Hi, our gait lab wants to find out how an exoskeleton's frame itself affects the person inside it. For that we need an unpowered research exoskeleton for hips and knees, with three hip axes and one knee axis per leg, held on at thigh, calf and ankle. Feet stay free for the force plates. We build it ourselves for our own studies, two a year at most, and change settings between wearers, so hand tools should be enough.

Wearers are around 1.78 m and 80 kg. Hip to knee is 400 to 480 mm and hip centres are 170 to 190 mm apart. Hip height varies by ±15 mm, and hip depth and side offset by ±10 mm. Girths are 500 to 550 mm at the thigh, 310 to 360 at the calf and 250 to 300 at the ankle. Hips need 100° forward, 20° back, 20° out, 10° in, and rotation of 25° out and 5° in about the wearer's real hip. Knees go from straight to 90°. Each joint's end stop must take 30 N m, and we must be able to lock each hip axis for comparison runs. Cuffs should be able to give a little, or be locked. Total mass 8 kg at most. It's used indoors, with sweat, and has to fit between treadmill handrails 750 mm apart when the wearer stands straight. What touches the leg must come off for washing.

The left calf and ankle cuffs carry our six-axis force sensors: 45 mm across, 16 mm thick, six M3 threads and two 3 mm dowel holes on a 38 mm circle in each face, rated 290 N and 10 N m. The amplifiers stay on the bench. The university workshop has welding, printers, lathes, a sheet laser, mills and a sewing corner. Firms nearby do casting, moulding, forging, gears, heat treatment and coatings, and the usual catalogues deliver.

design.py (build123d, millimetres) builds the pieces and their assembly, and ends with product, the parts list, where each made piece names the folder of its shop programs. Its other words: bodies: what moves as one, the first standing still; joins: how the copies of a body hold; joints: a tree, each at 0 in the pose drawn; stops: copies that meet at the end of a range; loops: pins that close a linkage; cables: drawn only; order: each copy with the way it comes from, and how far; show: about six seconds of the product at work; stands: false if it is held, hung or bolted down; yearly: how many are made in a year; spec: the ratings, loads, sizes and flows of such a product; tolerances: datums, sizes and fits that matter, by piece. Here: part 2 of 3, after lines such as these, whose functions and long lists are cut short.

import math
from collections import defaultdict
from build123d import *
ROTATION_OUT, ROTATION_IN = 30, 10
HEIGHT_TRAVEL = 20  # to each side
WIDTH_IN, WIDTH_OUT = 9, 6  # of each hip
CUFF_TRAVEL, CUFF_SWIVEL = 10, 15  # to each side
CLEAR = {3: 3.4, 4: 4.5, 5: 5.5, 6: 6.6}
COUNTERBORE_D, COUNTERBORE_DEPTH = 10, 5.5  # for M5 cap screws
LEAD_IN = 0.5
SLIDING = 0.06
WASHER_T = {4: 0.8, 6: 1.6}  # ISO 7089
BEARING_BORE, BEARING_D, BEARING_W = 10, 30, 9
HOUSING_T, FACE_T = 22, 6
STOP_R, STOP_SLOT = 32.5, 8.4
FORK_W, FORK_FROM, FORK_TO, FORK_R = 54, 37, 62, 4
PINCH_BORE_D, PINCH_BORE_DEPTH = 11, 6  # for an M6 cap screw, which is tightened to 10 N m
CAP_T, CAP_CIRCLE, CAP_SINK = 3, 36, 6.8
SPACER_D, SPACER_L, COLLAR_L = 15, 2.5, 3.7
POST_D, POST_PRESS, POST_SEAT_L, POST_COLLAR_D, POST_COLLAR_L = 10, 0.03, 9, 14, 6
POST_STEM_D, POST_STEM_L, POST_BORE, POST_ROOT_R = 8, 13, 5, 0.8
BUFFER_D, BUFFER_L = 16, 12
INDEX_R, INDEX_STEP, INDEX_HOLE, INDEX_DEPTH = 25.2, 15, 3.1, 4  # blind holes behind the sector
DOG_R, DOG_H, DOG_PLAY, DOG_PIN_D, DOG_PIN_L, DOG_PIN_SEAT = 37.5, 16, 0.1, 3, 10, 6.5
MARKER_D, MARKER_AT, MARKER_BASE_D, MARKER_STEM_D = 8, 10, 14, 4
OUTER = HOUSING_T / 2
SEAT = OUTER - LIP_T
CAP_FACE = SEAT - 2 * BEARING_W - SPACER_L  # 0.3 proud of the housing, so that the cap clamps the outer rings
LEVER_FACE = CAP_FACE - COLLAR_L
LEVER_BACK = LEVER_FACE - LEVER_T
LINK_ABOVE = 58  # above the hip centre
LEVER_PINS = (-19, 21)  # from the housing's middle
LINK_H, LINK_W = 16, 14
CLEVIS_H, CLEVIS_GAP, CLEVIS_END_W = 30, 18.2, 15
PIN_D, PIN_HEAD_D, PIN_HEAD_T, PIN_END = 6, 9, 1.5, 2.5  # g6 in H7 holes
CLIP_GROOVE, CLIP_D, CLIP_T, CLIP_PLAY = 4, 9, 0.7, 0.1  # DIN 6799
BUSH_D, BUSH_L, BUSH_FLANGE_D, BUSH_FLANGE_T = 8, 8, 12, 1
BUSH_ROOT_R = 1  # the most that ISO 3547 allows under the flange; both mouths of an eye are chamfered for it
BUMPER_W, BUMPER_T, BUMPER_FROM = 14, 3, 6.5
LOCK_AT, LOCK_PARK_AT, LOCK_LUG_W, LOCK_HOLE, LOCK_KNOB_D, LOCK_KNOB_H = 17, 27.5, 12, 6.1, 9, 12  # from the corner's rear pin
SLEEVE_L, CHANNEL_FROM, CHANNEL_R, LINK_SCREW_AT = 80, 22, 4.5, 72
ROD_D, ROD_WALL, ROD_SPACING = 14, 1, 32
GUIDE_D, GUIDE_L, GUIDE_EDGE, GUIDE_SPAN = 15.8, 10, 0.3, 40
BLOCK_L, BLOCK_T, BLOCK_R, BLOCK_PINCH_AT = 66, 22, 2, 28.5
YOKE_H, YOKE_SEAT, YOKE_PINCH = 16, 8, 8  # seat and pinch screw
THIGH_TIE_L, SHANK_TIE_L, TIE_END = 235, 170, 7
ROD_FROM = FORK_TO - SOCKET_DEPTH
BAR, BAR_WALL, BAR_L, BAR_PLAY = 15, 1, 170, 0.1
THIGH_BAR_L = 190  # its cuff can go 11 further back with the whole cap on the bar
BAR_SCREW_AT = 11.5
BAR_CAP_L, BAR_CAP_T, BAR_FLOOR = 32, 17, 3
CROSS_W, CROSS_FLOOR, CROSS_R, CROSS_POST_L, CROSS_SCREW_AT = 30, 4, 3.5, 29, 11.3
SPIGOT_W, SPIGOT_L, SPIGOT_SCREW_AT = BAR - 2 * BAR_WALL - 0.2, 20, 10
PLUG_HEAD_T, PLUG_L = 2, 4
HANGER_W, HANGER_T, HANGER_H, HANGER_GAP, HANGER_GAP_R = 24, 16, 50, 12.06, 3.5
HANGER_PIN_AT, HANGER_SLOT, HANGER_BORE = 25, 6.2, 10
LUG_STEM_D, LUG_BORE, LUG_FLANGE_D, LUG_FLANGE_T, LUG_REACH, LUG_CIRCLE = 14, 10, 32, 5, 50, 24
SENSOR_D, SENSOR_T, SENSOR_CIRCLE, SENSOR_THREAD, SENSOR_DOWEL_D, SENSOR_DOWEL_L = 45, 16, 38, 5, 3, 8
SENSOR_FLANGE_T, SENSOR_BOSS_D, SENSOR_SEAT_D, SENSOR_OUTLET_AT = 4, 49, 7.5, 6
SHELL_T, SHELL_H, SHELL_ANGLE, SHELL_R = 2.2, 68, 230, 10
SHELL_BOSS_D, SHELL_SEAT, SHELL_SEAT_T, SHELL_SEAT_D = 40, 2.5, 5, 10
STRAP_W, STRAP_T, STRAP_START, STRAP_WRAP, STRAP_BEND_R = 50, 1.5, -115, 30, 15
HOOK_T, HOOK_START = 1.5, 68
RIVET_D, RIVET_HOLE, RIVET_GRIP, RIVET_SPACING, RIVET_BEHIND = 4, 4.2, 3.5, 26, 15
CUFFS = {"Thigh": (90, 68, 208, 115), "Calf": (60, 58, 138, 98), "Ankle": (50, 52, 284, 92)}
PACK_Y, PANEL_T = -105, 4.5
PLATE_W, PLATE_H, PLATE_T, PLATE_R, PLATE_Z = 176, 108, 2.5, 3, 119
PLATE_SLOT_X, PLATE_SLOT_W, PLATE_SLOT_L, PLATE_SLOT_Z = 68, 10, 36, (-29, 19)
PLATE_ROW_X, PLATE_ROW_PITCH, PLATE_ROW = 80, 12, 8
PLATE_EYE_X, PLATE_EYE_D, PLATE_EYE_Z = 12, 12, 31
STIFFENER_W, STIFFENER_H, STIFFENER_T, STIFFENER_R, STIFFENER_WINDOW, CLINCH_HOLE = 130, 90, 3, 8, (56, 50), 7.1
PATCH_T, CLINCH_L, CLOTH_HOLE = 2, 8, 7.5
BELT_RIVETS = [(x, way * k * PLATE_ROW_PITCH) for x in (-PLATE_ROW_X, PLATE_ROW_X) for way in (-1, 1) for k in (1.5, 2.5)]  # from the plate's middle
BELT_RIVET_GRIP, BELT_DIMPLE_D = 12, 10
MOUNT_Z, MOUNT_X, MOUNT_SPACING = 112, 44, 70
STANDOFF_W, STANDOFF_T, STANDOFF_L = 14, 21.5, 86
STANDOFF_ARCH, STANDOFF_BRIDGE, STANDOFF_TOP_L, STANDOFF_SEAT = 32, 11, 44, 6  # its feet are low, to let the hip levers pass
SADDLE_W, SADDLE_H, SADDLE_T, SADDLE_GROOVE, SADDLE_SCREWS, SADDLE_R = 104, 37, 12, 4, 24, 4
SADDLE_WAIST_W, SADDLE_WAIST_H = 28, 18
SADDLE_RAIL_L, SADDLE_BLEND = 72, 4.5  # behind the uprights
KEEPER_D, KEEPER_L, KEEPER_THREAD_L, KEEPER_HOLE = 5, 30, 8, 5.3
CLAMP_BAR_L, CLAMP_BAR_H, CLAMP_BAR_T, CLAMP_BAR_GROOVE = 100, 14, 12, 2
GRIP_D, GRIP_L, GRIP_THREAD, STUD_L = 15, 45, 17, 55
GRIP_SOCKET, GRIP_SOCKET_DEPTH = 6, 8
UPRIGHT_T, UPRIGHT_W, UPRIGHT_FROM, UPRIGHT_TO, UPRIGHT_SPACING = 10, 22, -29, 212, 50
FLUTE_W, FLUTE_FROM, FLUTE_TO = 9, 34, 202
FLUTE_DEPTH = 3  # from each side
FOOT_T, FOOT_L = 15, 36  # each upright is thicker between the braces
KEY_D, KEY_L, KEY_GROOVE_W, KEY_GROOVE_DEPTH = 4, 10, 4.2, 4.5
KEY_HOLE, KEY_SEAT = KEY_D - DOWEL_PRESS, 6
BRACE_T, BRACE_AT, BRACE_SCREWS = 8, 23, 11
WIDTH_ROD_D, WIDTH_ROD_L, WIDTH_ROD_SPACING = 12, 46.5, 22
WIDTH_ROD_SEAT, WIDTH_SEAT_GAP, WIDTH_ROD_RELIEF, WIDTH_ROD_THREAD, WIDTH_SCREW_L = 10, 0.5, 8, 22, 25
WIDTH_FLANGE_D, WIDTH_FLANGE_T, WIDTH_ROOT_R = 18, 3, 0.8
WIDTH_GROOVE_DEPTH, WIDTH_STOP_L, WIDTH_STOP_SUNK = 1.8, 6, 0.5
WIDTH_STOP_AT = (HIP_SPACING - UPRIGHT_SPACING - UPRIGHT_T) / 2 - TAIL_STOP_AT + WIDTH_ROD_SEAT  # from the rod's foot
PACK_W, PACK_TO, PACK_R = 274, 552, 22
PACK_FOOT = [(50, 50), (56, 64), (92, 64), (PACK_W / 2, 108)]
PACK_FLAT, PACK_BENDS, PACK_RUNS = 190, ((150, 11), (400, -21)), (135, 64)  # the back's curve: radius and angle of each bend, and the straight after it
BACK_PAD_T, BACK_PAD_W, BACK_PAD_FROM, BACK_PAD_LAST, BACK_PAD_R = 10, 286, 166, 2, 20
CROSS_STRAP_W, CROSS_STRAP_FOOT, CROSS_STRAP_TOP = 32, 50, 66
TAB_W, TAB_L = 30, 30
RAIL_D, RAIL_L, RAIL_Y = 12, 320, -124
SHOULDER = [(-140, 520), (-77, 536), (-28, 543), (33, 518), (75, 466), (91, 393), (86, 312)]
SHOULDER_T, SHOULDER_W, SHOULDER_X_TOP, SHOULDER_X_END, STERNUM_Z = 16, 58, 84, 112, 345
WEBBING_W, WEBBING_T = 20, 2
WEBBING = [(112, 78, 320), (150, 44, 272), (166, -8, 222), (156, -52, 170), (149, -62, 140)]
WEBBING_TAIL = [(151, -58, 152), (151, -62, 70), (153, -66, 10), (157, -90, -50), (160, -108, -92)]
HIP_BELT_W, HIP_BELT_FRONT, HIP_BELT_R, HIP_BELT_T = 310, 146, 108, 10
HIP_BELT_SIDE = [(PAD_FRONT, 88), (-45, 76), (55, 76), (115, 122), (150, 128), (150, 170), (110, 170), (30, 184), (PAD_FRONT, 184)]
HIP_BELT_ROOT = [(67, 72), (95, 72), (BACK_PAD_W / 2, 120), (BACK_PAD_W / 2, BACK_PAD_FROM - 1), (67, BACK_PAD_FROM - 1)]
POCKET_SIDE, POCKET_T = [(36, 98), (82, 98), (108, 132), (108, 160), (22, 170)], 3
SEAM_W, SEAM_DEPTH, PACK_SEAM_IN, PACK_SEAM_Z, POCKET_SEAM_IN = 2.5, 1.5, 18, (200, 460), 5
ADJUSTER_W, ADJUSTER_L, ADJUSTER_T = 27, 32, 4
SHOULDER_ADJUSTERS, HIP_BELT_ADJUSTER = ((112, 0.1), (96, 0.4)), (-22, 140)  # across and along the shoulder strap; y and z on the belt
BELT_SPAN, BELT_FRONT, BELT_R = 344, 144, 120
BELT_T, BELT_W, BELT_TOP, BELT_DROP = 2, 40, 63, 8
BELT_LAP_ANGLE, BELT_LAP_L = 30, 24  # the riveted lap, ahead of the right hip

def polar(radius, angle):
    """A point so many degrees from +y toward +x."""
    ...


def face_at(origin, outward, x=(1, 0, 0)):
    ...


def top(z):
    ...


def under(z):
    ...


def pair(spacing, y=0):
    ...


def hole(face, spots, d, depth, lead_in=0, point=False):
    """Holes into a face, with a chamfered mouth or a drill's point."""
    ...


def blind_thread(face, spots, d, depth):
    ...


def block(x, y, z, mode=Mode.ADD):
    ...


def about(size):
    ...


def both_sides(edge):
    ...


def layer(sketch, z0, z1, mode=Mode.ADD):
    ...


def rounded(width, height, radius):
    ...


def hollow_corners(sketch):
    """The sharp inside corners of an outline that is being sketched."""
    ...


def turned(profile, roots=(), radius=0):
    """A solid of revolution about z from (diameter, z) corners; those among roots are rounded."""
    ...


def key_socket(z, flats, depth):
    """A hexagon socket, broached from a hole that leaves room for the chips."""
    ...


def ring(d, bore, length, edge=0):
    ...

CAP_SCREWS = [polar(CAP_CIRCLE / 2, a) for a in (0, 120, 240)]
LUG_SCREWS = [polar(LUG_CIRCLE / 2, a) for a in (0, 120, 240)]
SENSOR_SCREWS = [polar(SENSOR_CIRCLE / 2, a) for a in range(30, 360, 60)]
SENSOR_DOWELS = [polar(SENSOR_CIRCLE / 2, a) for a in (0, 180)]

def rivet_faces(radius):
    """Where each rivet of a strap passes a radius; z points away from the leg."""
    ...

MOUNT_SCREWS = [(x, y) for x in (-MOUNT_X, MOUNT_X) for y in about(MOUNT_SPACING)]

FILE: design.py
def make_back_plate():
    with BuildPart() as part:
        with BuildSketch():
            RectangleRounded(PLATE_W, PLATE_H, PLATE_R)
            with Locations(*[spot for y in PLATE_SLOT_Z for spot in pair(2 * PLATE_SLOT_X, y)]):
                RectangleRounded(PLATE_SLOT_W, PLATE_SLOT_L, PLATE_R, mode=Mode.SUBTRACT)
            with GridLocations(2 * PLATE_ROW_X, PLATE_ROW_PITCH, 2, PLATE_ROW):
                Circle(RIVET_HOLE / 2, mode=Mode.SUBTRACT)
            with Locations(*pair(2 * PLATE_EYE_X, PLATE_EYE_Z)):
                Circle(PLATE_EYE_D / 2, mode=Mode.SUBTRACT)
        extrude(amount=PLATE_T)
        hole(top(PLATE_T), [(x, y + MOUNT_Z - PLATE_Z) for x, y in MOUNT_SCREWS], CLEAR[5], PLATE_T)
    return part.part


def make_pack_patch():
    """Heavy webbing under the back plate, sewn to the panel and to the crossed straps' ends. It backs every hole in the cloth, and the cut seals its edges."""
    with BuildPart() as part:
        layer(rounded(PLATE_W, PLATE_H, PLATE_R), 0, PATCH_T)
        hole(top(PATCH_T), [(x, y + MOUNT_Z - PLATE_Z) for x, y in MOUNT_SCREWS], CLOTH_HOLE, PATCH_T)
        hole(top(PATCH_T), BELT_RIVETS, RIVET_HOLE, PATCH_T)
    return part.part


def make_pack_stiffener():
    with BuildPart() as part:
        with BuildSketch():
            RectangleRounded(STIFFENER_W, STIFFENER_H, STIFFENER_R)
            RectangleRounded(*STIFFENER_WINDOW, STIFFENER_R, mode=Mode.SUBTRACT)
        extrude(amount=STIFFENER_T)
        hole(top(STIFFENER_T), MOUNT_SCREWS, CLINCH_HOLE, STIFFENER_T)
    return part.part


def make_standoff():
    with BuildPart() as part:
        layer(rounded(STANDOFF_W, STANDOFF_L, FORK_R), 0, STANDOFF_T)
        block(about(STANDOFF_W), about(STANDOFF_ARCH), (0, STANDOFF_T - STANDOFF_BRIDGE), Mode.SUBTRACT)
        for foot in ((STANDOFF_TOP_L / 2, STANDOFF_L), (-STANDOFF_L, -STANDOFF_TOP_L / 2)):
            block(about(STANDOFF_W), foot, (STANDOFF_SEAT, STANDOFF_T), Mode.SUBTRACT)
        hole(top(STANDOFF_SEAT), [(0, y) for y in about(MOUNT_SPACING)], CLEAR[5], STANDOFF_SEAT)
        hole(top(STANDOFF_T), [(0, y) for y in about(SADDLE_SCREWS)], 5, STANDOFF_BRIDGE)
    return part.part


def upright_grooves(z):
    for x in about(UPRIGHT_SPACING):
        block([x + v for v in about(UPRIGHT_T + BAR_PLAY)], about(SADDLE_H), z, Mode.SUBTRACT)


SADDLE_BOLTS = [(x, y) for x in (-MOUNT_X, MOUNT_X) for y in about(SADDLE_SCREWS)]


def make_saddle():
    """The uprights lie on its two rails, whose ends take the hips' torque."""
    with BuildSketch() as body:
        RectangleRounded(SADDLE_W, SADDLE_H, SADDLE_R)
        with Locations(*[(0, y) for y in about(SADDLE_WAIST_H + SADDLE_H)]):
            RectangleRounded(SADDLE_WAIST_W, SADDLE_H, 6, mode=Mode.SUBTRACT)
    with BuildSketch() as floor:
        add(body.sketch)
        with Locations(*pair(UPRIGHT_SPACING)):
            RectangleRounded(UPRIGHT_T, SADDLE_RAIL_L, BLOCK_R)
        fillet(hollow_corners(floor), SADDLE_BLEND)
    with BuildPart() as part:
        layer(floor.sketch, 0, SADDLE_T - SADDLE_GROOVE)
        layer(body.sketch, SADDLE_T - SADDLE_GROOVE, SADDLE_T)
        upright_grooves((SADDLE_T - SADDLE_GROOVE, SADDLE_T))
        hole(top(SADDLE_T), SADDLE_BOLTS, CLEAR[5], SADDLE_T)
        hole(top(SADDLE_T), SADDLE_BOLTS, COUNTERBORE_D, COUNTERBORE_DEPTH)
        hole(top(SADDLE_T), [(0, 0)], 6, SADDLE_T)
        hole(top(SADDLE_T), pair(2 * MOUNT_X), 4, SADDLE_T)
        hole(top(SADDLE_T - SADDLE_GROOVE), pair(UPRIGHT_SPACING), KEY_HOLE, KEY_SEAT, 0.3, point=True)
    return part.part


def make_clamp_bar():
    with BuildPart() as part:
        layer(rounded(CLAMP_BAR_L, CLAMP_BAR_H, PLATE_R), -CLAMP_BAR_GROOVE, CLAMP_BAR_T - CLAMP_BAR_GROOVE)
        upright_grooves((-CLAMP_BAR_GROOVE, 0))
        hole(top(CLAMP_BAR_T - CLAMP_BAR_GROOVE), [(0, 0)], CLEAR[6], CLAMP_BAR_T)
        hole(top(CLAMP_BAR_T - CLAMP_BAR_GROOVE), pair(2 * MOUNT_X), KEEPER_HOLE, CLAMP_BAR_T)
    return part.part


def make_clamp_grip():
    """A long knurled nut, M6. It is run on by hand and tightened to 4 N m with a key: 3.3 kN, which holds the uprights against 120 N m."""
    with BuildPart() as part:
        add(turned([(0, 0), (GRIP_D - 2, 0), (GRIP_D, 1), (GRIP_D, GRIP_L - 1), (GRIP_D - 2, GRIP_L), (0, GRIP_L)]))
        blind_thread(under(0), [(0, 0)], 6, GRIP_THREAD)
        key_socket(GRIP_L, GRIP_SOCKET, GRIP_SOCKET_DEPTH)
    return part.part


BRACE_BOLTS = [(y, z) for y in (-BRACE_AT, BRACE_AT) for z in about(BRACE_SCREWS)]


def make_upright_right():
    """An I-section, whose web carries the clamp's force from the bar to the saddle at every height. Its thick foot seats the width rods."""
    side = Plane.YZ.offset(UPRIGHT_T / 2)
    with BuildPart() as part:
        with BuildSketch(side):
            with Locations(((UPRIGHT_FROM + UPRIGHT_TO) / 2, 0)):
                RectangleRounded(UPRIGHT_TO - UPRIGHT_FROM, UPRIGHT_W, BLOCK_R)
        extrude(amount=-UPRIGHT_T)
        with BuildSketch(side):
            Rectangle(FOOT_L, UPRIGHT_W)
        extrude(amount=-FOOT_T)
        with BuildSketch(side, side.offset(FLUTE_DEPTH - UPRIGHT_T)):
            with Locations(((FLUTE_FROM + FLUTE_TO) / 2, 0)):
                SlotOverall(FLUTE_TO - FLUTE_FROM, FLUTE_W)
        extrude(amount=-FLUTE_DEPTH, mode=Mode.SUBTRACT)
        hole(side, pair(WIDTH_ROD_SPACING), WIDTH_ROD_D, WIDTH_ROD_SEAT + WIDTH_SEAT_GAP, WIDTH_ROOT_R)
        hole(side, pair(WIDTH_ROD_SPACING), CLEAR[6], FOOT_T)
        hole(side, BRACE_BOLTS, CLEAR[4], UPRIGHT_T)
        with BuildSketch(top(-UPRIGHT_W / 2)):  # the saddle's key ends the height setting in this groove
            with Locations((0, MOUNT_Z)):
                SlotOverall(2 * HEIGHT_TRAVEL + KEY_D, KEY_GROOVE_W, rotation=90)
        extrude(amount=KEY_GROOVE_DEPTH, mode=Mode.SUBTRACT)
    return part.part


def make_upright_left():
    with BuildPart() as part:
        add(make_upright_right())
        mirror(about=Plane.YZ, mode=Mode.REPLACE)
    return part.part


def make_brace():
    length = UPRIGHT_SPACING - UPRIGHT_T
    with BuildPart() as part:
        Box(length, BRACE_T, UPRIGHT_W)
        for way in (-1, 1):
            blind_thread(face_at((way * length / 2, 0, 0), (way, 0, 0), (0, 0, 1)), pair(BRACE_SCREWS), 4, 11.5)
    return part.part


def make_width_rod():
    """An M6 screw at 8 N m draws its flange onto the upright with 6.7 kN, so that it stays shut up to 23 N m; the hip's 30 N m put 15 on each rod.
    A set screw in the housing runs in its groove, so that the leg can't slide off."""
    d, seat, top_face = WIDTH_ROD_D - SLIDING / 2, WIDTH_ROD_SEAT, WIDTH_ROD_SEAT + WIDTH_FLANGE_T
    with BuildPart() as part:
        add(turned([(0, 0), (d - 2 * LEAD_IN, 0), (d, LEAD_IN), (d, seat), (WIDTH_FLANGE_D, seat), (WIDTH_FLANGE_D, top_face), (d, top_face),
                    (d, WIDTH_ROD_L - LEAD_IN), (d - 2 * LEAD_IN, WIDTH_ROD_L), (0, WIDTH_ROD_L)], [(d, seat), (d, top_face)], WIDTH_ROOT_R))
        blind_thread(under(0), [(0, 0)], 6, WIDTH_ROD_THREAD)
        hole(under(0), [(0, 0)], CLEAR[6], WIDTH_ROD_RELIEF, point=True)  # gives the screw a free length to stretch
        with BuildSketch(face_at((0, WIDTH_ROD_D / 2, WIDTH_STOP_AT + (WIDTH_OUT - WIDTH_IN) / 2), (0, 1, 0))):
            SlotOverall(WIDTH_IN + WIDTH_OUT + 4, KEY_GROOVE_W, rotation=90)
        extrude(amount=-WIDTH_GROOVE_DEPTH, mode=Mode.SUBTRACT)
    return part.part


# ================================================================ the harness, in the wearer's frame; cloth and foam stand as they are worn
def back_slab(front, rear, width, start=0, last=PACK_RUNS[1]):
    """What lies between two offsets, forward from the pack's rear face."""
    with BuildPart() as part:
        with BuildSketch(Plane.YZ):
            with BuildLine():
                ends = []
                for shift in (front, rear):
                    edge = Line((PACK_Y + shift, start), (PACK_Y + shift, PACK_FLAT))
                    for (radius, angle), run in zip(PACK_BENDS, (PACK_RUNS[0], last)):
                        bend = JernArc(edge @ 1, edge % 1, radius + shift * math.copysign(1, angle), angle)
                        edge = Line(bend @ 1, bend @ 1 + (bend % 1) * run)
                    ends.append(edge @ 1)
                Line((PACK_Y + front, start), (PACK_Y + rear, start))
                Line(*ends)
            make_face()
        extrude(amount=width / 2, both=True)
    return part.part


def make_pack_panel():
    slab, skin = back_slab(PANEL_T, 0, 2 * PACK_W), back_slab(SEAM_DEPTH, -SEAM_DEPTH, 2 * PACK_W)
    with BuildPart() as seams:
        for x in about(PACK_W - 2 * PACK_SEAM_IN):
            block([x + v for v in about(SEAM_W)], (-PACK_W, 0), PACK_SEAM_Z)
        add(skin, mode=Mode.INTERSECT)
    with BuildPart() as part:
        with BuildSketch(Plane.XZ):
            outline = Polygon(*both_sides([*PACK_FOOT, (PACK_W / 2, PACK_TO)]), align=None)
            fillet([v for v in outline.vertices() if abs(v.X) > PLATE_W / 2], PACK_R)
            with Locations(*[(x, y + MOUNT_Z) for x, y in MOUNT_SCREWS]):
                Circle(CLOTH_HOLE / 2, mode=Mode.SUBTRACT)
            with Locations(*[(x, y + PLATE_Z) for x, y in BELT_RIVETS]):
                Circle(RIVET_HOLE / 2, mode=Mode.SUBTRACT)
            with Locations(*pair(PACK_W - 26, PACK_TO - 72)):  # eyelets
                Circle(5, mode=Mode.SUBTRACT)
            with Locations((0, PACK_TO - 70)):  # opening of the sleeve
                SlotOverall(110, 3, rotation=90, mode=Mode.SUBTRACT)
        extrude(amount=PACK_W)
        add(slab, mode=Mode.INTERSECT)
        add(seams.part, mode=Mode.SUBTRACT)
    return part.part


def make_back_pad():
    """Foam on the panel, between the hip belt and the shoulder straps."""
    slab = back_slab(PANEL_T + BACK_PAD_T, PANEL_T, BACK_PAD_W, BACK_PAD_FROM, BACK_PAD_LAST)
    with BuildPart() as part:
        add(slab)
        fillet(part.edges().filter_by(lambda e: abs(e.length - BACK_PAD_T) < 0.01).group_by(Axis.Z)[-1], BACK_PAD_R)
    return part.part


def make_lumbar_pad():
    with BuildPart() as part:
        layer(rounded(STIFFENER_W, STIFFENER_H, STIFFENER_R), 0, BACK_PAD_T)
    return part.part


def make_crossed_straps():
    """One passes over the other, and its edges are stitched down there."""
    slab, skin, foot = back_slab(0, -WEBBING_T, PACK_W), back_slab(-WEBBING_T / 2, -2 * WEBBING_T, PACK_W), PLATE_Z + PLATE_H / 2

    def strap(width, way=1):
        low, high = about(width)
        corners = [(low + way * CROSS_STRAP_FOOT, foot), (high + way * CROSS_STRAP_FOOT, foot), (high - way * CROSS_STRAP_TOP, PACK_TO), (low - way * CROSS_STRAP_TOP, PACK_TO)]
        with BuildSketch(Plane.XZ) as outline:
            Polygon(*corners, align=None)
        return outline.sketch

    upper, lower, stitched = strap(CROSS_STRAP_W), strap(CROSS_STRAP_W, -1), strap(CROSS_STRAP_W + 2 * SEAM_W)
    with BuildPart() as seams:
        extrude(stitched - upper, PACK_W)
        add(skin, mode=Mode.INTERSECT)
    with BuildPart() as part:
        extrude(upper + lower, PACK_W)
        add(slab, mode=Mode.INTERSECT)
        add(seams.part, mode=Mode.SUBTRACT)
    return part.part


def make_pack_tab():
    """The webbing tab that closes the sleeve's opening."""
    slab = back_slab(0, -WEBBING_T, PACK_W)
    with BuildPart() as part:
        with BuildSketch(Plane.XZ):
            with Locations((0, PACK_TO)):
                RectangleRounded(TAB_W, TAB_L, FORK_R, align=(Align.CENTER, Align.MAX))
        extrude(amount=PACK_W)
        add(slab, mode=Mode.INTERSECT)
    return part.part


def make_pack_rail():
    with BuildPart() as part:
        with BuildSketch(Plane.YZ):
            with Locations((RAIL_Y, PACK_TO + RAIL_D / 2)):
                RectangleRounded(RAIL_D + 4, RAIL_D, FORK_R)
        extrude(amount=RAIL_L / 2, both=True)
    return part.part


def hoop(width, rear, front, radius, thickness):
    """A belt round the wearer, seen from above."""
    with BuildSketch() as strip:
        with Locations((0, (rear + front) / 2)):
            RectangleRounded(width, front - rear, radius)
            RectangleRounded(width - 2 * thickness, front - rear - 2 * thickness, radius - thickness, mode=Mode.SUBTRACT)
    return strip.sketch


def band(points, thickness):
    """A strip of even thickness on the left of a curve through the points."""
    with BuildSketch() as strip:
        with BuildLine():
            outer = Spline(*points)
            steps = [k / 16 for k in range(17)]
            inner = Spline(*[outer @ t + (outer % t).rotate(Axis.Z, 90) * thickness for t in steps])
            Line(outer @ 0, inner @ 0)
            Line(outer @ 1, inner @ 1)
        make_face()
    return strip.sketch


def webbing(points):
    """A length of webbing that lies flat to the wearer's side."""
    points, sections = [Vector(p) for p in points], []
    for k, at in enumerate(points):
        way = (points[min(k + 1, len(points) - 1)] - points[max(k - 1, 0)]).normalized()
        across = way.cross(Vector(at.X, at.Y * 0.8, 0)).normalized()
        sections.append(Face.make_rect(WEBBING_W, WEBBING_T, Plane(at, x_dir=across, z_dir=way)))
    return loft(sections, ruled=True, mode=Mode.PRIVATE)


def adjuster(face):
    """A ladder lock that is sewn onto a face, with its webbing along y."""
    with BuildSketch() as ladder:
        RectangleRounded(ADJUSTER_W, ADJUSTER_L, FORK_R)
        with GridLocations(1, ADJUSTER_L / 3, 1, 2):
            Rectangle(WEBBING_W, ADJUSTER_L / 6, mode=Mode.SUBTRACT)
    extrude(face.offset(-ADJUSTER_T) * ladder.sketch, 2 * ADJUSTER_T, dir=face.z_dir)


def make_shoulder_straps():
    """Both padded straps with the sternum strap, the lower webbing and its free end on the right."""
    strip, behind = band(SHOULDER[::-1], SHOULDER_T), back_slab(PANEL_T, -2 * SHOULDER_T, 2 * PACK_W)
    (end_y, end_z), curve = SHOULDER[-1], Plane.YZ * Spline(*SHOULDER[::-1])
    with BuildPart() as part:
        with BuildSketch(Plane.XZ):
            low, high = about(SHOULDER_W)
            outline = Polygon((SHOULDER_X_END + low + 8, end_z + 2), (SHOULDER_X_END + high - 8, end_z + 2), (SHOULDER_X_END + high - 6, end_z + 70),
                              (SHOULDER_X_TOP + high, PACK_TO), (SHOULDER_X_TOP + low, PACK_TO), (SHOULDER_X_END + low - 6, end_z + 70), align=None)
            fillet(outline.vertices().group_by(Axis.Y)[0], 14)
        extrude(amount=PACK_W, both=True)
        extrude(Plane.YZ * strip, PACK_W, dir=(1, 0, 0), mode=Mode.INTERSECT)
        add(behind, mode=Mode.SUBTRACT)
        block((0, SHOULDER_X_END), (end_y + 3, end_y + 3 + WEBBING_T), [STERNUM_Z + v for v in about(WEBBING_W)])
        block((0, 22), (end_y, end_y + 9), [STERNUM_Z + v for v in about(WEBBING_W + 8)])
        add(webbing(WEBBING))
        for x, share in SHOULDER_ADJUSTERS:
            adjuster(face_at(curve @ share + Vector(x, 0, 0), (curve % share).rotate(Axis.X, -90)))
        mirror(about=Plane.YZ)
        add(webbing(WEBBING_TAIL))
    return part.part


def make_hip_belt():
    """Two padded wings, which meet in the buckle. Their roots are riveted to the back plate; the washers draw the padding in, so that the heads lie 4 mm under its face."""
    strip = hoop(HIP_BELT_W, PACK_Y, HIP_BELT_FRONT, HIP_BELT_R, HIP_BELT_T)
    front, middle = HIP_BELT_FRONT, (HIP_BELT_SIDE[4][1] + HIP_BELT_SIDE[5][1]) / 2
    with BuildPart() as part:
        with BuildSketch(Plane.YZ):
            outline = Polygon(*HIP_BELT_SIDE, align=None)
            fillet([v for v in outline.vertices() if 0 < v.X < front], PACK_R)
        extrude(amount=PACK_W, both=True)
        layer(strip, 0, PACK_TO, Mode.INTERSECT)
        for way in (-1, 1):
            adjuster(face_at((way * (HIP_BELT_W / 2 - 3), *HIP_BELT_ADJUSTER), (way * HIP_BELT_R, HIP_BELT_ADJUSTER[0] - PACK_Y - HIP_BELT_R, 0), (0, 0, 1)))
        with BuildSketch(face_at((0, front - HIP_BELT_T - 4, middle), (0, 1, 0))):
            RectangleRounded(76, 54, 12)
        extrude(amount=34)
        with BuildSketch(Plane.XZ.offset(-PACK_Y - PANEL_T)):  # the padded roots, sewn to the panel
            Polygon(*HIP_BELT_ROOT, align=None)
            mirror(about=Plane.YZ)
        extrude(amount=BACK_PAD_T, dir=(0, 1, 0))
        plate = face_at((0, PACK_Y - PATCH_T - PLATE_T, PLATE_Z), (0, -1, 0))
        hole(plate, BELT_RIVETS, RIVET_HOLE, BELT_RIVET_GRIP)
        hole(plate.offset(WASHER_T[4] - BELT_RIVET_GRIP), BELT_RIVETS, BELT_DIMPLE_D, 2 * BACK_PAD_T)
    return part.part


def make_belt_pocket_right():
    strip, skin = (hoop(HIP_BELT_W + 2 * POCKET_T, PACK_Y - POCKET_T, HIP_BELT_FRONT + POCKET_T, HIP_BELT_R + POCKET_T, t) for t in (POCKET_T, SEAM_DEPTH))
    with BuildSketch() as outline:
        fillet(Polygon(*POCKET_SIDE, align=None).vertices(), 8)
    with BuildSketch() as stitches:
        add(offset(outline.sketch, -POCKET_SEAM_IN, mode=Mode.PRIVATE))
        add(offset(outline.sketch, -POCKET_SEAM_IN - SEAM_W, mode=Mode.PRIVATE), mode=Mode.SUBTRACT)
    with BuildPart() as seam:
        extrude(Plane.YZ * stitches.sketch, PACK_W, dir=(1, 0, 0))
        layer(skin, 0, PACK_TO, Mode.INTERSECT)
    with BuildPart() as part:
        extrude(Plane.YZ * outline.sketch, PACK_W, dir=(1, 0, 0))
        layer(strip, 0, PACK_TO, Mode.INTERSECT)
        add(seam.part, mode=Mode.SUBTRACT)
    return part.part


def make_belt_pocket_left():
    with BuildPart() as part:
        add(make_belt_pocket_right())
        mirror(about=Plane.YZ, mode=Mode.REPLACE)
    return part.part


def belt_top(y):
    return BELT_TOP - (y - PACK_Y + BELT_T) * math.tan(math.radians(BELT_DROP))


def belt_lap():
    """The belt's outer face at the lap, with x upright."""
    outward = Vector(*polar(1, 90 - BELT_LAP_ANGLE))
    at = Vector(BELT_SPAN / 2 - BELT_R, BELT_FRONT - BELT_R) + outward * BELT_R
    return face_at((at.X, at.Y, belt_top(at.Y) - BELT_W / 2), outward, (0, 0, 1))


def make_pelvic_belt():
    rear, front = PACK_Y - BELT_T, BELT_FRONT
    strip, low = hoop(BELT_SPAN, rear, front, BELT_R, BELT_T), belt_top(front)
    with BuildPart() as part:
        layer(strip, -BELT_W, BELT_TOP)
        with BuildSketch(Plane.YZ):
            Polygon((rear - 1, BELT_TOP - BELT_W), (front + 1, low - BELT_W), (front + 1, low), (rear - 1, BELT_TOP), align=None)
        extrude(amount=PACK_W, both=True, mode=Mode.INTERSECT)
        with BuildSketch(face_at((0, front - 5, low - BELT_W / 2), (0, 1, 0))):  # buckle
            RectangleRounded(50, BELT_W + 8, 6)
        extrude(amount=9)
        with BuildSketch(belt_lap().offset(-1)):
            Rectangle(BELT_W - 4, BELT_LAP_L)
        extrude(amount=1 - RIVET_GRIP)
        hole(belt_lap(), pair(RIVET_SPACING), RIVET_HOLE, RIVET_GRIP)
    return part.part


# ================================================================ bought: standard parts
def screw(d, length, head, socket):
    """head: (diameter, z) corners from the shank up to the crown."""
    crown = head[-1][1]
    with BuildPart() as part:
        add(turned([(0, -length), (0.8 * d, -length), (d, 0.1 * d - length), *head, (0, crown)]))
        with BuildSketch(top(crown)):
            RegularPolygon(socket / 2, 6, major_radius=False)
        extrude(amount=-0.4 * d, mode=Mode.SUBTRACT)
    return part.part


def cap_screw(d, length):
    head, socket = {4: (7, 3), 5: (8.5, 4), 6: (10, 5)}[d]
    return screw(d, length, [(d, 0), (head, 0), (head, 0.9 * d), (0.9 * head, d)], socket)


def button_screw(d, length):
    return screw(d, length, [(d, 0), (1.9 * d, 0), (1.9 * d, 0.09 * d), (1.7 * d, 0.25 * d), (1.35 * d, 0.425 * d), (0.85 * d, 0.55 * d)], {3: 2, 4: 2.5, 6: 4}[d])


def flanged_screw(d, length):
    flange, socket = {3: (6.9, 2), 4: (9.4, 2.5), 5: (11.8, 3)}[d]
    return screw(d, length, [(d, 0), (flange, 0), (flange, 0.2 * d), (1.7 * d, 0.25 * d), (1.35 * d, 0.425 * d), (0.85 * d, 0.55 * d)], socket)


def make_keeper_screw():
    """Origin on its shoulder. Its head lets the clamp bar lift by half the keys' depth only."""
    return screw(4, KEEPER_THREAD_L, [(4, 0), (KEEPER_D, 0), (KEEPER_D, KEEPER_L), (9, KEEPER_L), (9, KEEPER_L + 3.6), (8.2, KEEPER_L + 4)], 2.5)


def nut(d, flats, height):
    with BuildPart() as part:
        with BuildSketch():
            RegularPolygon(flats / 2, 6, major_radius=False)
        extrude(amount=height)
        add(ring(1.16 * flats, d, height, 0.08 * flats), mode=Mode.INTERSECT)
    return part.part


def lock_nut(d):
    flats, height, collar = {5: (8, 4.7, 6.2), 6: (10, 5.2, 7)}[d]
    with BuildPart() as part:
        add(nut(d, flats, height))
        add(turned([(d, height), (0.94 * flats, height), (0.8 * flats, collar), (d, collar)]))
    return part.part


def make_link_pin():
    """Origin under the head. It slips through the clevis, and takes a clip under it."""
    d, groove, end = PIN_D - 0.01, -CLEVIS_H - CLIP_PLAY, -CLEVIS_H - PIN_END
    return turned([(0, PIN_HEAD_T), (PIN_HEAD_D, PIN_HEAD_T), (PIN_HEAD_D, 0), (d, 0), (d, groove), (CLIP_GROOVE, groove), (CLIP_GROOVE, groove - CLIP_T - 0.05),
                   (d, groove - CLIP_T - 0.05), (d, end + LEAD_IN), (d - 2 * LEAD_IN, end), (0, end)])


def make_pin_clip():
    with BuildPart() as part:
        add(ring(CLIP_D, CLIP_GROOVE, CLIP_T))
        block((0, CLIP_D), about(0.8 * CLIP_GROOVE), (0, CLIP_T), Mode.SUBTRACT)
    return part.part


def make_lock_pin():
    """Origin under the knob. A sprung ball near its end snaps out under the clevis."""
    d, end = PIN_D - 0.04, -CLEVIS_H - 5
    with BuildPart() as part:
        add(turned([(0, LOCK_KNOB_H), (LOCK_KNOB_D - 2, LOCK_KNOB_H), (LOCK_KNOB_D, LOCK_KNOB_H - 1), (LOCK_KNOB_D, LOCK_KNOB_H - 3), (PIN_D, LOCK_KNOB_H - 5), (PIN_D, 3), (LOCK_KNOB_D, 1.5),
                    (LOCK_KNOB_D, 0), (d, 0), (d, end + 1), (d - 2, end), (0, end)]))
        with Locations((0, PIN_D / 2 - 1, -CLEVIS_H - 1.3)):
            Sphere(1.5)
    return part.part


def make_link_bumper():
    with BuildPart() as part:
        layer(rounded(BUMPER_W, BUMPER_W, 1), 0, BUMPER_T)
    return part.part


def make_stop_buffer():
    """Its bore is relieved for the post's root."""
    return turned([(POST_STEM_D + 2 * POST_ROOT_R, 0), (BUFFER_D, 0), (BUFFER_D, BUFFER_L), (POST_STEM_D, BUFFER_L), (POST_STEM_D, POST_ROOT_R)])


def dowel(d, length):
    return ring(d, 0, length, d / 10)


def threaded_rod(d, length):
    return turned([(0, 0), (d, 0), (d, 0.6 - length), (d - 1.2, -length), (0, -length)])


def rivet(grip):
    head = [(0, 2.4), (4.5, 1.7), (7, 0), (RIVET_D, 0)]
    return turned(head + [(d, -grip - z) for d, z in reversed(head)])


def make_knee_marker():
    """A ball on a stem, by which the laboratory's cameras follow the knee's axis."""
    with BuildPart() as part:
        add(turned([(0, 0), (MARKER_BASE_D, 0), (MARKER_BASE_D, 1), (MARKER_STEM_D, 4), (MARKER_STEM_D, MARKER_AT), (0, MARKER_AT)]))
        with Locations((0, 0, MARKER_AT)):
            Sphere(MARKER_D / 2)
    return part.part


def make_link_bush():
    """Origin under the flange."""
    bore, d = PIN_D + 0.03, BUSH_D + 0.04
    return turned([(bore, BUSH_FLANGE_T), (BUSH_FLANGE_D, BUSH_FLANGE_T), (BUSH_FLANGE_D, 0), (d, 0), (d, 1.4 - BUSH_L), (d - 0.6, 1 - BUSH_L), (bore, 1 - BUSH_L)],
                  [(d, 0)], BUSH_ROOT_R)


def make_clamp_lever():
    with BuildPart() as part:
        add(turned([(0, -15), (3.2, -15), (4, -14.6), (4, 0), (9, 0), (9, 4), (12, 5), (12, 18), (9, 21), (0, 21)]))
        with BuildSketch(Plane.XZ):
            Polygon((0, 12), (32, 28), (32, 32), (0, 19), align=None)
        extrude(amount=3, both=True)
        with Locations((32, 0, 30)):
            Sphere(4.5)
    return part.part


def make_bar_plug():
    with BuildPart() as part:
        layer(rounded(BAR - 0.2, BAR - 0.2, 1), 0, PLUG_HEAD_T)
        layer(rounded(BAR - 2 * BAR_WALL + 0.08, BAR - 2 * BAR_WALL + 0.08, 0.5), -PLUG_L, 0)
    return part.part


def make_yoke_plug():
    ribs = ROD_D + 0.1
    return turned([(0, 1.5), (ROD_D, 1.5), (ROD_D + 2, 0), (ribs, 0), (ribs, -6), (ROD_D - 1, -7), (0, -7)])

def make_force_sensor():
    with BuildPart() as part:
        add(turned([(0, 0), (SENSOR_D, 0), (SENSOR_D, 9.5), (SENSOR_D - 3, 9.5), (SENSOR_D - 3, 10.5), (SENSOR_D, 10.5), (SENSOR_D, SENSOR_T), (0, SENSOR_T)]))
        with BuildSketch(face_at((0, 0, SENSOR_OUTLET_AT), (0, -1, 0))):  # cable outlet
            Circle(3)
        extrude(amount=SENSOR_D / 2 + 5)
        for face in (top(SENSOR_T), under(0)):
            hole(face, SENSOR_SCREWS, 3, SENSOR_THREAD)
            hole(face, SENSOR_DOWELS, SENSOR_DOWEL_D + 0.03, SENSOR_DOWEL_L / 2)
    return part.part


SENSOR_PLUG_D, SENSOR_PLUG_L, LEAD_D, LEAD_TIE_AT, TIE_W = 7, 30, 3, 80, 8
SENSOR_PLUG_OUT, TIE_T = 16, 1  # the plugs' noses stand so far beyond the cross bar's end
COIL_R, COIL_AHEAD, COIL_TURNS, COIL_PITCH = 34, 56, 3, 3.4
LEAD_LOOP = [((33, -38, 52), (-1, -0.9, 0.4)), ((8, -43, 47), (-1, 0.7, -0.2)), ((8, -12, 59), (0.5, 1, 0.8))]  # points and headings from the cross bar's inner end
LEAD_RUNS = ([((19, -4, 112), (0.1, -0.1, 1)), ((19, -5.5, 138), (0, -0.3, 1))],  # on to the coil, from calf and ankle
             [((20, 2, 112), (0.1, 0, 1)), ((24, 4, 140), (0, 0, 1)), ((24, 40, 182), (0, 1, 0.3)), ((28, 104, 198), (0.1, 1, 0))])
LEAD_ENDS = ([((36, 7, 138), (-1, 0.4, 0.7)), ((11, 11, 145), (-1, 0, 0)), ((3.2, 11, 148.2), (-1, 0, 1))], [((31, 2, 137), (-1, 0, 0.8)), ((15, 0, 147), (-1, 0, 1))])  # from the coil to the plugs


def make_sensor_plug():
    return turned([(0, 0), (4, 0), (SENSOR_PLUG_D, 8), (SENSOR_PLUG_D, SENSOR_PLUG_L - 5), (5.5, SENSOR_PLUG_L - 5), (5.5, SENSOR_PLUG_L), (0, SENSOR_PLUG_L)])


def cable_tie(*corners):
    """Drawn tight round what has these corners on one side."""
    with BuildPart() as part:
        with BuildSketch():
            held = Polygon(*both_sides(corners), align=None)
            offset(amount=TIE_T)
            add(held, mode=Mode.SUBTRACT)
        extrude(amount=TIE_W)
    return part.part


def make_lead_tie():
    return cable_tie((BAR / 2, -BAR / 2), (BAR / 2, BAR / 2), (LEAD_D / 2, BAR / 2 + LEAD_D))


def make_coil_tie():
    """Round the side bar and all turns of both leads."""
    return cable_tie((BAR / 2, -BAR / 2), (BAR / 2, BAR / 2), (COIL_PITCH, BAR / 2 + COIL_TURNS * COIL_PITCH))


def make_bundle_tie():
    return cable_tie(*[(COIL_PITCH, y) for y in about(COIL_TURNS * COIL_PITCH)])


def make_plug_tie():
    """Round the cross bar, which stands on its edge, and a plug on each upper face."""
    corners = [(BAR / 2, -BAR / 2), *[(BAR / 2 + SENSOR_PLUG_D, y) for y in about(SENSOR_PLUG_D / 2)]]
    return cable_tie((TIE_T / 2, -BAR / math.sqrt(2)), *[tuple(Vector(corner).rotate(Axis.Z, 45))[:2] for corner in corners])


# ================================================================ placing
PLACES, BODIES = defaultdict(list), defaultdict(list, {"pack": []})
JOINS, JOINTS, STOPS, LOOPS, CABLES, ORDER = [], [], [], [], [], []
FLIP = Rot(0, 180, 0)
UP, DOWN = Rot(-90, 0, 0), Rot(90, 0, 0)  # turn a piece's z to +y and to -y


def along(y=0, z=0):
    return Pos(0, y, z)


class Side:
    """Places pieces on the wearer's right, or their mirror places on the left. Pieces are symmetric about their x = 0."""

    def __init__(self, name, hand):
        self.name, self.hand, self.steps = name, hand, ORDER

    def __call__(self, word):
        return f"{self.name} {word}".strip()

    def point(self, frame, *at):
        x, y, z = (frame * Pos(*at)).position
        return [round(v, 4) for v in (self.hand * x, y, z)]

    def way(self, frame, *way):
        x, y, z = (frame * Pos(*way)).position - frame.position
        return [round(v, 6) for v in (self.hand * x, y, z)]

    def axis(self, frame, *way):
        return [self.hand * v for v in self.way(frame, *way)]

    def add(self, piece, frame, body):
        PLACES[piece].append(Plane(self.point(frame, 0, 0, 0), self.axis(frame, 1, 0, 0), self.way(frame, 0, 0, 1)).location)
        copy = f"{piece}-{len(PLACES[piece])}"
        BODIES[body].append(copy)
        return copy

    def step(self, copies, frame=None, way=(0, 0, 1), travel=40, **words):
        self.steps.append({"put": copies, **words} | ({"from": self.way(frame, *way), "travel": travel} if frame else {}))

    def put(self, piece, frame, body, way=(0, 0, 1), travel=40):
        """One copy, which comes in along its own axis unless it starts a group."""
        copy = self.add(piece, frame, body)
        self.step([copy], frame if self.steps else None, way, travel)
        return copy

    def put_all(self, piece, frames, body, way=(0, 0, 1), travel=40):
        copies = [self.add(piece, frame, body) for frame in frames]
        self.step(copies, frames[0], way, travel)
        return copies

    def group(self, name):
        self.steps = []
        ORDER.append({"group": self(name), "steps": self.steps})
        return ["@" + self(name)]

    def main(self):
        self.steps = ORDER

    def joint(self, name, kind, on, moves, frame, axis, **words):
        way = self.way(frame, *axis) if "slide" in kind else self.axis(frame, *axis)
        JOINTS.append({"name": self(name), "type": kind, "on": on, "moves": moves, "at": self.point(frame, 0, 0, 0), "axis": way, **words})

    def stop(self, name, at, *between):
        STOPS.append({"joint": self(name), "at": at, "between": list(between)})


def join(how, one, *others):
    JOINS.extend([other, one, how] for other in others)


def place_joint(side, name, kind, frame, body, lever_kind, lever_frame, lever_body, posts, dog_angles=(), links=0):
    """A housing with its bearings and dogs, on a lever with its stop posts. A hip lever has two bumpers toward its links, at +x or -x."""
    dogs, dog_steps = [], []
    for k, angle in enumerate(dog_angles):
        at = frame * along(z=OUTER - FACE_T) * Rot(0, 0, -angle)
        dog_steps.append((side.group(f"{name} dog {k + 1}"), at))
        dogs.append(side.put("Stop dog", at, body))
        join("press", dogs[-1], side.put("Dog pin", at * along(INDEX_R, -DOG_PIN_SEAT), body, travel=15))
    cartridge = side.group(name + " housing")
    shell, inward = side.put(kind, frame, body), (0, 0, -1)
    for z in (SEAT - BEARING_W, CAP_FACE):
        rings = [side.add("Bearing outer ring", frame * along(z=z), body), side.add("Bearing inner ring", frame * along(z=z), lever_body)]
        side.step(rings, frame, inward, 50)
        join("press", shell, rings[0])
        if z > 0:  # the shaft goes in first, and centres the spacer
            side.put("Joint shaft", frame * along(z=SEAT), lever_body, travel=50)
            side.put("Bearing spacer", frame * along(z=z - SPACER_L), lever_body, inward, 50)
            side.put("Outer spacer", frame * along(z=z - SPACER_L), body, inward, 50)
    for group, at in dog_steps:
        side.step(group, at, inward)
        side.put("Dog screw", at * along(STOP_R, FACE_T), body, travel=25)
    cap = frame * along(z=CAP_FACE) * FLIP
    side.put("Bearing cap", cap, body)
    side.put_all("Cap screw M3", [cap * Pos(x, y, CAP_T) for x, y in CAP_SCREWS], body)
    side.put("Shaft collar", frame * along(z=LEVER_FACE), lever_body, inward)
    whole = side.group(name + " joint")
    lever, buffers, bumpers = side.put(lever_kind, lever_frame, lever_body), [], []
    for angle in posts:
        at = lever_frame * Pos(*polar(STOP_R, angle), LEVER_FACE)
        post = side.put("Stop post", at, lever_body)
        buffers.append(side.put("Stop buffer", at * along(z=POST_COLLAR_L), lever_body))
        join("press", lever, post)
        join("glue", post, buffers[-1])
    for pin, way, angle in zip(LEVER_PINS, (1, -1), (ROTATION_OUT, ROTATION_IN)) if links else ():
        flank = lever_frame * along(LINK_ABOVE, pin) * Rot(0, -links * way * angle, 0) * Pos(links * (BUMPER_FROM + BUMPER_W / 2), 0, way * (LINK_W / 2 + BUMPER_T))
        bumpers.append(side.put("Link bumper", flank * (FLIP if way > 0 else Pos()), lever_body))
        join("glue", lever, bumpers[-1])
    side.step(cartridge, frame, travel=70)
    side.put("Shaft nut, thread lock", lever_frame * along(z=LEVER_BACK) * FLIP, lever_body)
    return whole, shell, lever, buffers, dogs, bumpers


def pinch(side, frame, y, body):
    side.put("Socket screw M6x16", frame * along(y, OUTER - PINCH_BORE_DEPTH), body)


def place_link(side, name, frame, kind, eyes, screw_piece):
    """A sleeve and its tongue, bushed and set to length."""
    body, whole = side(name), side.group(name)
    sleeve = side.put("Link sleeve", frame, body)
    drilled = side.put(kind, frame, body)
    seat = frame * along(LINK_SCREW_AT, LINK_W / 2)
    side.put("Washer M4", seat, body)
    side.put(screw_piece, seat * along(z=WASHER_T[4]) * Rot(0, 0, 90 - 90 * side.hand), body)
    for owner, y in [(sleeve, 0)] + [(drilled, y) for y in eyes]:
        for turn in (90, -90):
            join("press", owner, side.put("Link bush", frame * along(y) * Rot(0, turn, 0) * along(z=LINK_H / 2), body, travel=20))
    return whole, sleeve, drilled


def place_rods(side, name, rod, length, frame, yoke_at, yoke_body, rod_body):
    """Twin rods that run down from a joint through a yoke, with a guide on each end. Rods that slide have a second guide, which stops them while the first is still far in the tube."""
    whole, seat = side.group(name), frame * along(-yoke_at)
    yoke = side.put("Yoke", seat, yoke_body)
    rods = side.put_all(rod, [frame * Pos(x, -ROD_FROM) * DOWN for x in about(ROD_SPACING)], rod_body, (0, 0, -1), length)
    rows = []
    for before in (0,) if yoke_body == rod_body else (GUIDE_SPAN, 0):
        rows.append(side.put_all("Rod guide", [frame * Pos(x, GUIDE_L + before - ROD_FROM - length) * DOWN for x in about(ROD_SPACING)], rod_body, travel=before + 40))
        for one, guide in zip(rods, rows[-1]):
            join("glue", one, guide)
    pinch_ears(side, seat * along(-YOKE_PINCH), yoke_body)
    if yoke_body == rod_body:
        join("clamp", yoke, *rods)
    return whole, yoke, rods, rows[0]


def place_tubes(side, frame, body, tube, length, yoke_at, clamp_at):
    """Twin tubes with a cuff clamp, below a yoke. Gives the place of the lower yoke's far face."""
    start = yoke_at + YOKE_H - YOKE_SEAT
    tubes = side.put_all(tube, [frame * Pos(x, -start) * DOWN for x in about(ROD_SPACING)], body, travel=length)
    join("clamp", side.put("Tube clamp", frame * along(-clamp_at), body, (0, -1, 0), length), *tubes)
    return start + length + YOKE_H - YOKE_SEAT


def place_tie(side, frame, body, tie, start, end):
    """A threaded rod draws both yokes onto the tubes' ends."""
    side.put(tie, frame * along(-end - TIE_END) * DOWN, body, travel=end - start + 60)
    side.put("Lock nut M5", frame * along(-end) * DOWN, body, travel=10)
    side.put("Lock nut M5", frame * along(-start) * UP, body, travel=32)


def pinch_ears(side, frame, body):
    side.put_all("Button screw M4x20", [frame * Pos(x, 0, BLOCK_T / 2) for x in about(2 * BLOCK_PINCH_AT)], body)


def place_cuff(side, name, link, link_body, sensed=False):
    """Side bar, cross bar, hanger and cuff. Gives the frames of lug and cross bar, and both bars."""
    radius, _, below, inboard = CUFFS[name]
    frame, word = link * along(-below), name.lower()
    body, behind = side(word + " cuff"), radius + SHELL_SEAT + SHELL_SEAT_T + LUG_REACH
    hanger_frame = frame * Pos(-behind, BAR / 2, -inboard)
    pin_frame = hanger_frame * along(-HANGER_PIN_AT)
    cuff = pin_frame * Pos(behind, 0, 0) * Rot(0, 0, -90)
    lug_frame = cuff * along(-behind) * UP

    def on_lug(spots, z):
        return [lug_frame * Pos(x, y, z) for x, y in spots]

    if sensed:
        sensor_group, foot = side.group(word + " sensor"), LUG_REACH - SENSOR_T
        sensor = side.put("Force sensor", lug_frame * along(z=foot), body)
        for z, way in ((foot, -1), (LUG_REACH, 1)):
            join("glue", sensor, *side.put_all("Sensor dowel", on_lug(SENSOR_DOWELS, z - SENSOR_DOWEL_L / 2), body, (0, 0, way), 15))
        side.put("Sensor lug", lug_frame, body, (0, 0, -1))
        side.put_all("Button screw M3x8", [at * FLIP for at in on_lug(SENSOR_SCREWS, foot - SENSOR_FLANGE_T)], body)
    cuff_group = side.group(word + " cuff")
    shell = side.put(name + " shell", cuff, body)
    join("glue", shell, side.put(name + " hook tape", cuff, body), *side.put_all(name + " pad tape", [cuff, cuff * FLIP], body, (0, 1, 0), 20))
    side.step([side.add(name + " strap", cuff, body)], in_place="wound")
    for seat in rivet_faces(radius + SHELL_T + HOOK_T + STRAP_T):
        side.put("Strap rivet", cuff * seat, body, travel=15)
    if sensed:
        side.step(sensor_group, lug_frame, (0, 0, -1))
        side.put_all("Sensor screw, thread lock", on_lug(SENSOR_SCREWS, LUG_REACH + SENSOR_FLANGE_T), body, travel=25)
    else:
        side.put("Cuff lug", lug_frame, body, (0, 0, -1))
        side.put_all("Cuff screw, thread lock", on_lug(LUG_SCREWS, LUG_REACH + SHELL_SEAT_T), body, travel=25)
    side.put(name + " pad", cuff, body, (1, 0, 0), 80)

    bracket = side.group(word + " bracket")
    cross_frame = hanger_frame * along(BAR / 2, -HANGER_W / 2)
    cross_bar = side.put("Cross bar", cross_frame * along(z=HANGER_W), link_body)
    join("press", cross_bar, side.put("Bar plug", cross_frame * along(z=BAR_L), link_body, travel=15))
    hanger = side.put("Hanger", hanger_frame, link_body, (0, 0, -1))
    join("glue", cross_bar, hanger)
    side.put("Button screw M4x10", cross_frame * along(BAR / 2, HANGER_W + SPIGOT_SCREW_AT) * UP, link_body)
    side.step(cuff_group, frame, (1, 0, 0), 40)
    side.put("Cuff pin", pin_frame * along(z=-HANGER_W / 2) * FLIP, body, travel=45)
    washer = side.put("Washer M6", pin_frame * along(z=HANGER_W / 2), body, travel=15)
    side.put("Lock nut M6", pin_frame * along(z=HANGER_W / 2 + WASHER_T[6]), body, travel=15)
    corner = frame * Pos(-behind, BAR / 2, (BLOCK_T + BAR) / 2)
    side_frame = corner * Pos(-CROSS_W / 2, -BAR / 2, 0) * Rot(0, 90, 0)
    kind, length = ("Thigh side bar", THIGH_BAR_L) if name == "Thigh" else ("Side bar", BAR_L)
    side_bar = side.put(kind, side_frame, link_body, (0, -1, 0))
    join("press", side_bar, side.put("Bar plug", side_frame * FLIP, link_body, travel=15), side.put("Bar plug", side_frame * along(z=length), link_body, travel=15))
    lower, upper = (corner * turn * along(z=BAR) for turn in (DOWN, UP))
    join("clamp", side.put("Cross clamp", lower, link_body), side_bar)
    side.put("Cross clamp", upper, link_body)
    side.put_all("Socket screw M4x14", [upper * Pos(way * side.hand * CROSS_SCREW_AT, -way * CROSS_SCREW_AT, CROSS_FLOOR) for way in (1, -1)], link_body)

    side.main()
    pinch_ears(side, frame * along(BAR_SCREW_AT), link_body)
    side.step(bracket, frame, (-1, 0, 0), 260)
    join("clamp", side.put("Bar cap", frame * along(z=BLOCK_T / 2 + BAR), link_body), side_bar)
    side.put_all("Socket screw M4x25", [frame * along(y, BLOCK_T / 2 + BAR + BAR_FLOOR) for y in (-BAR_SCREW_AT, BAR_SCREW_AT)], link_body)
    side.joint(word + " cuff", "turn-slide", link_body, body, pin_frame, (0, 1, 0), about=side.axis(frame, 0, 0, 1), holds_by=[washer, hanger],
               range={"slide": [-CUFF_TRAVEL, CUFF_TRAVEL], "turn": [-CUFF_SWIVEL, CUFF_SWIVEL]})
    return lug_frame, cross_frame, cross_bar, side_bar
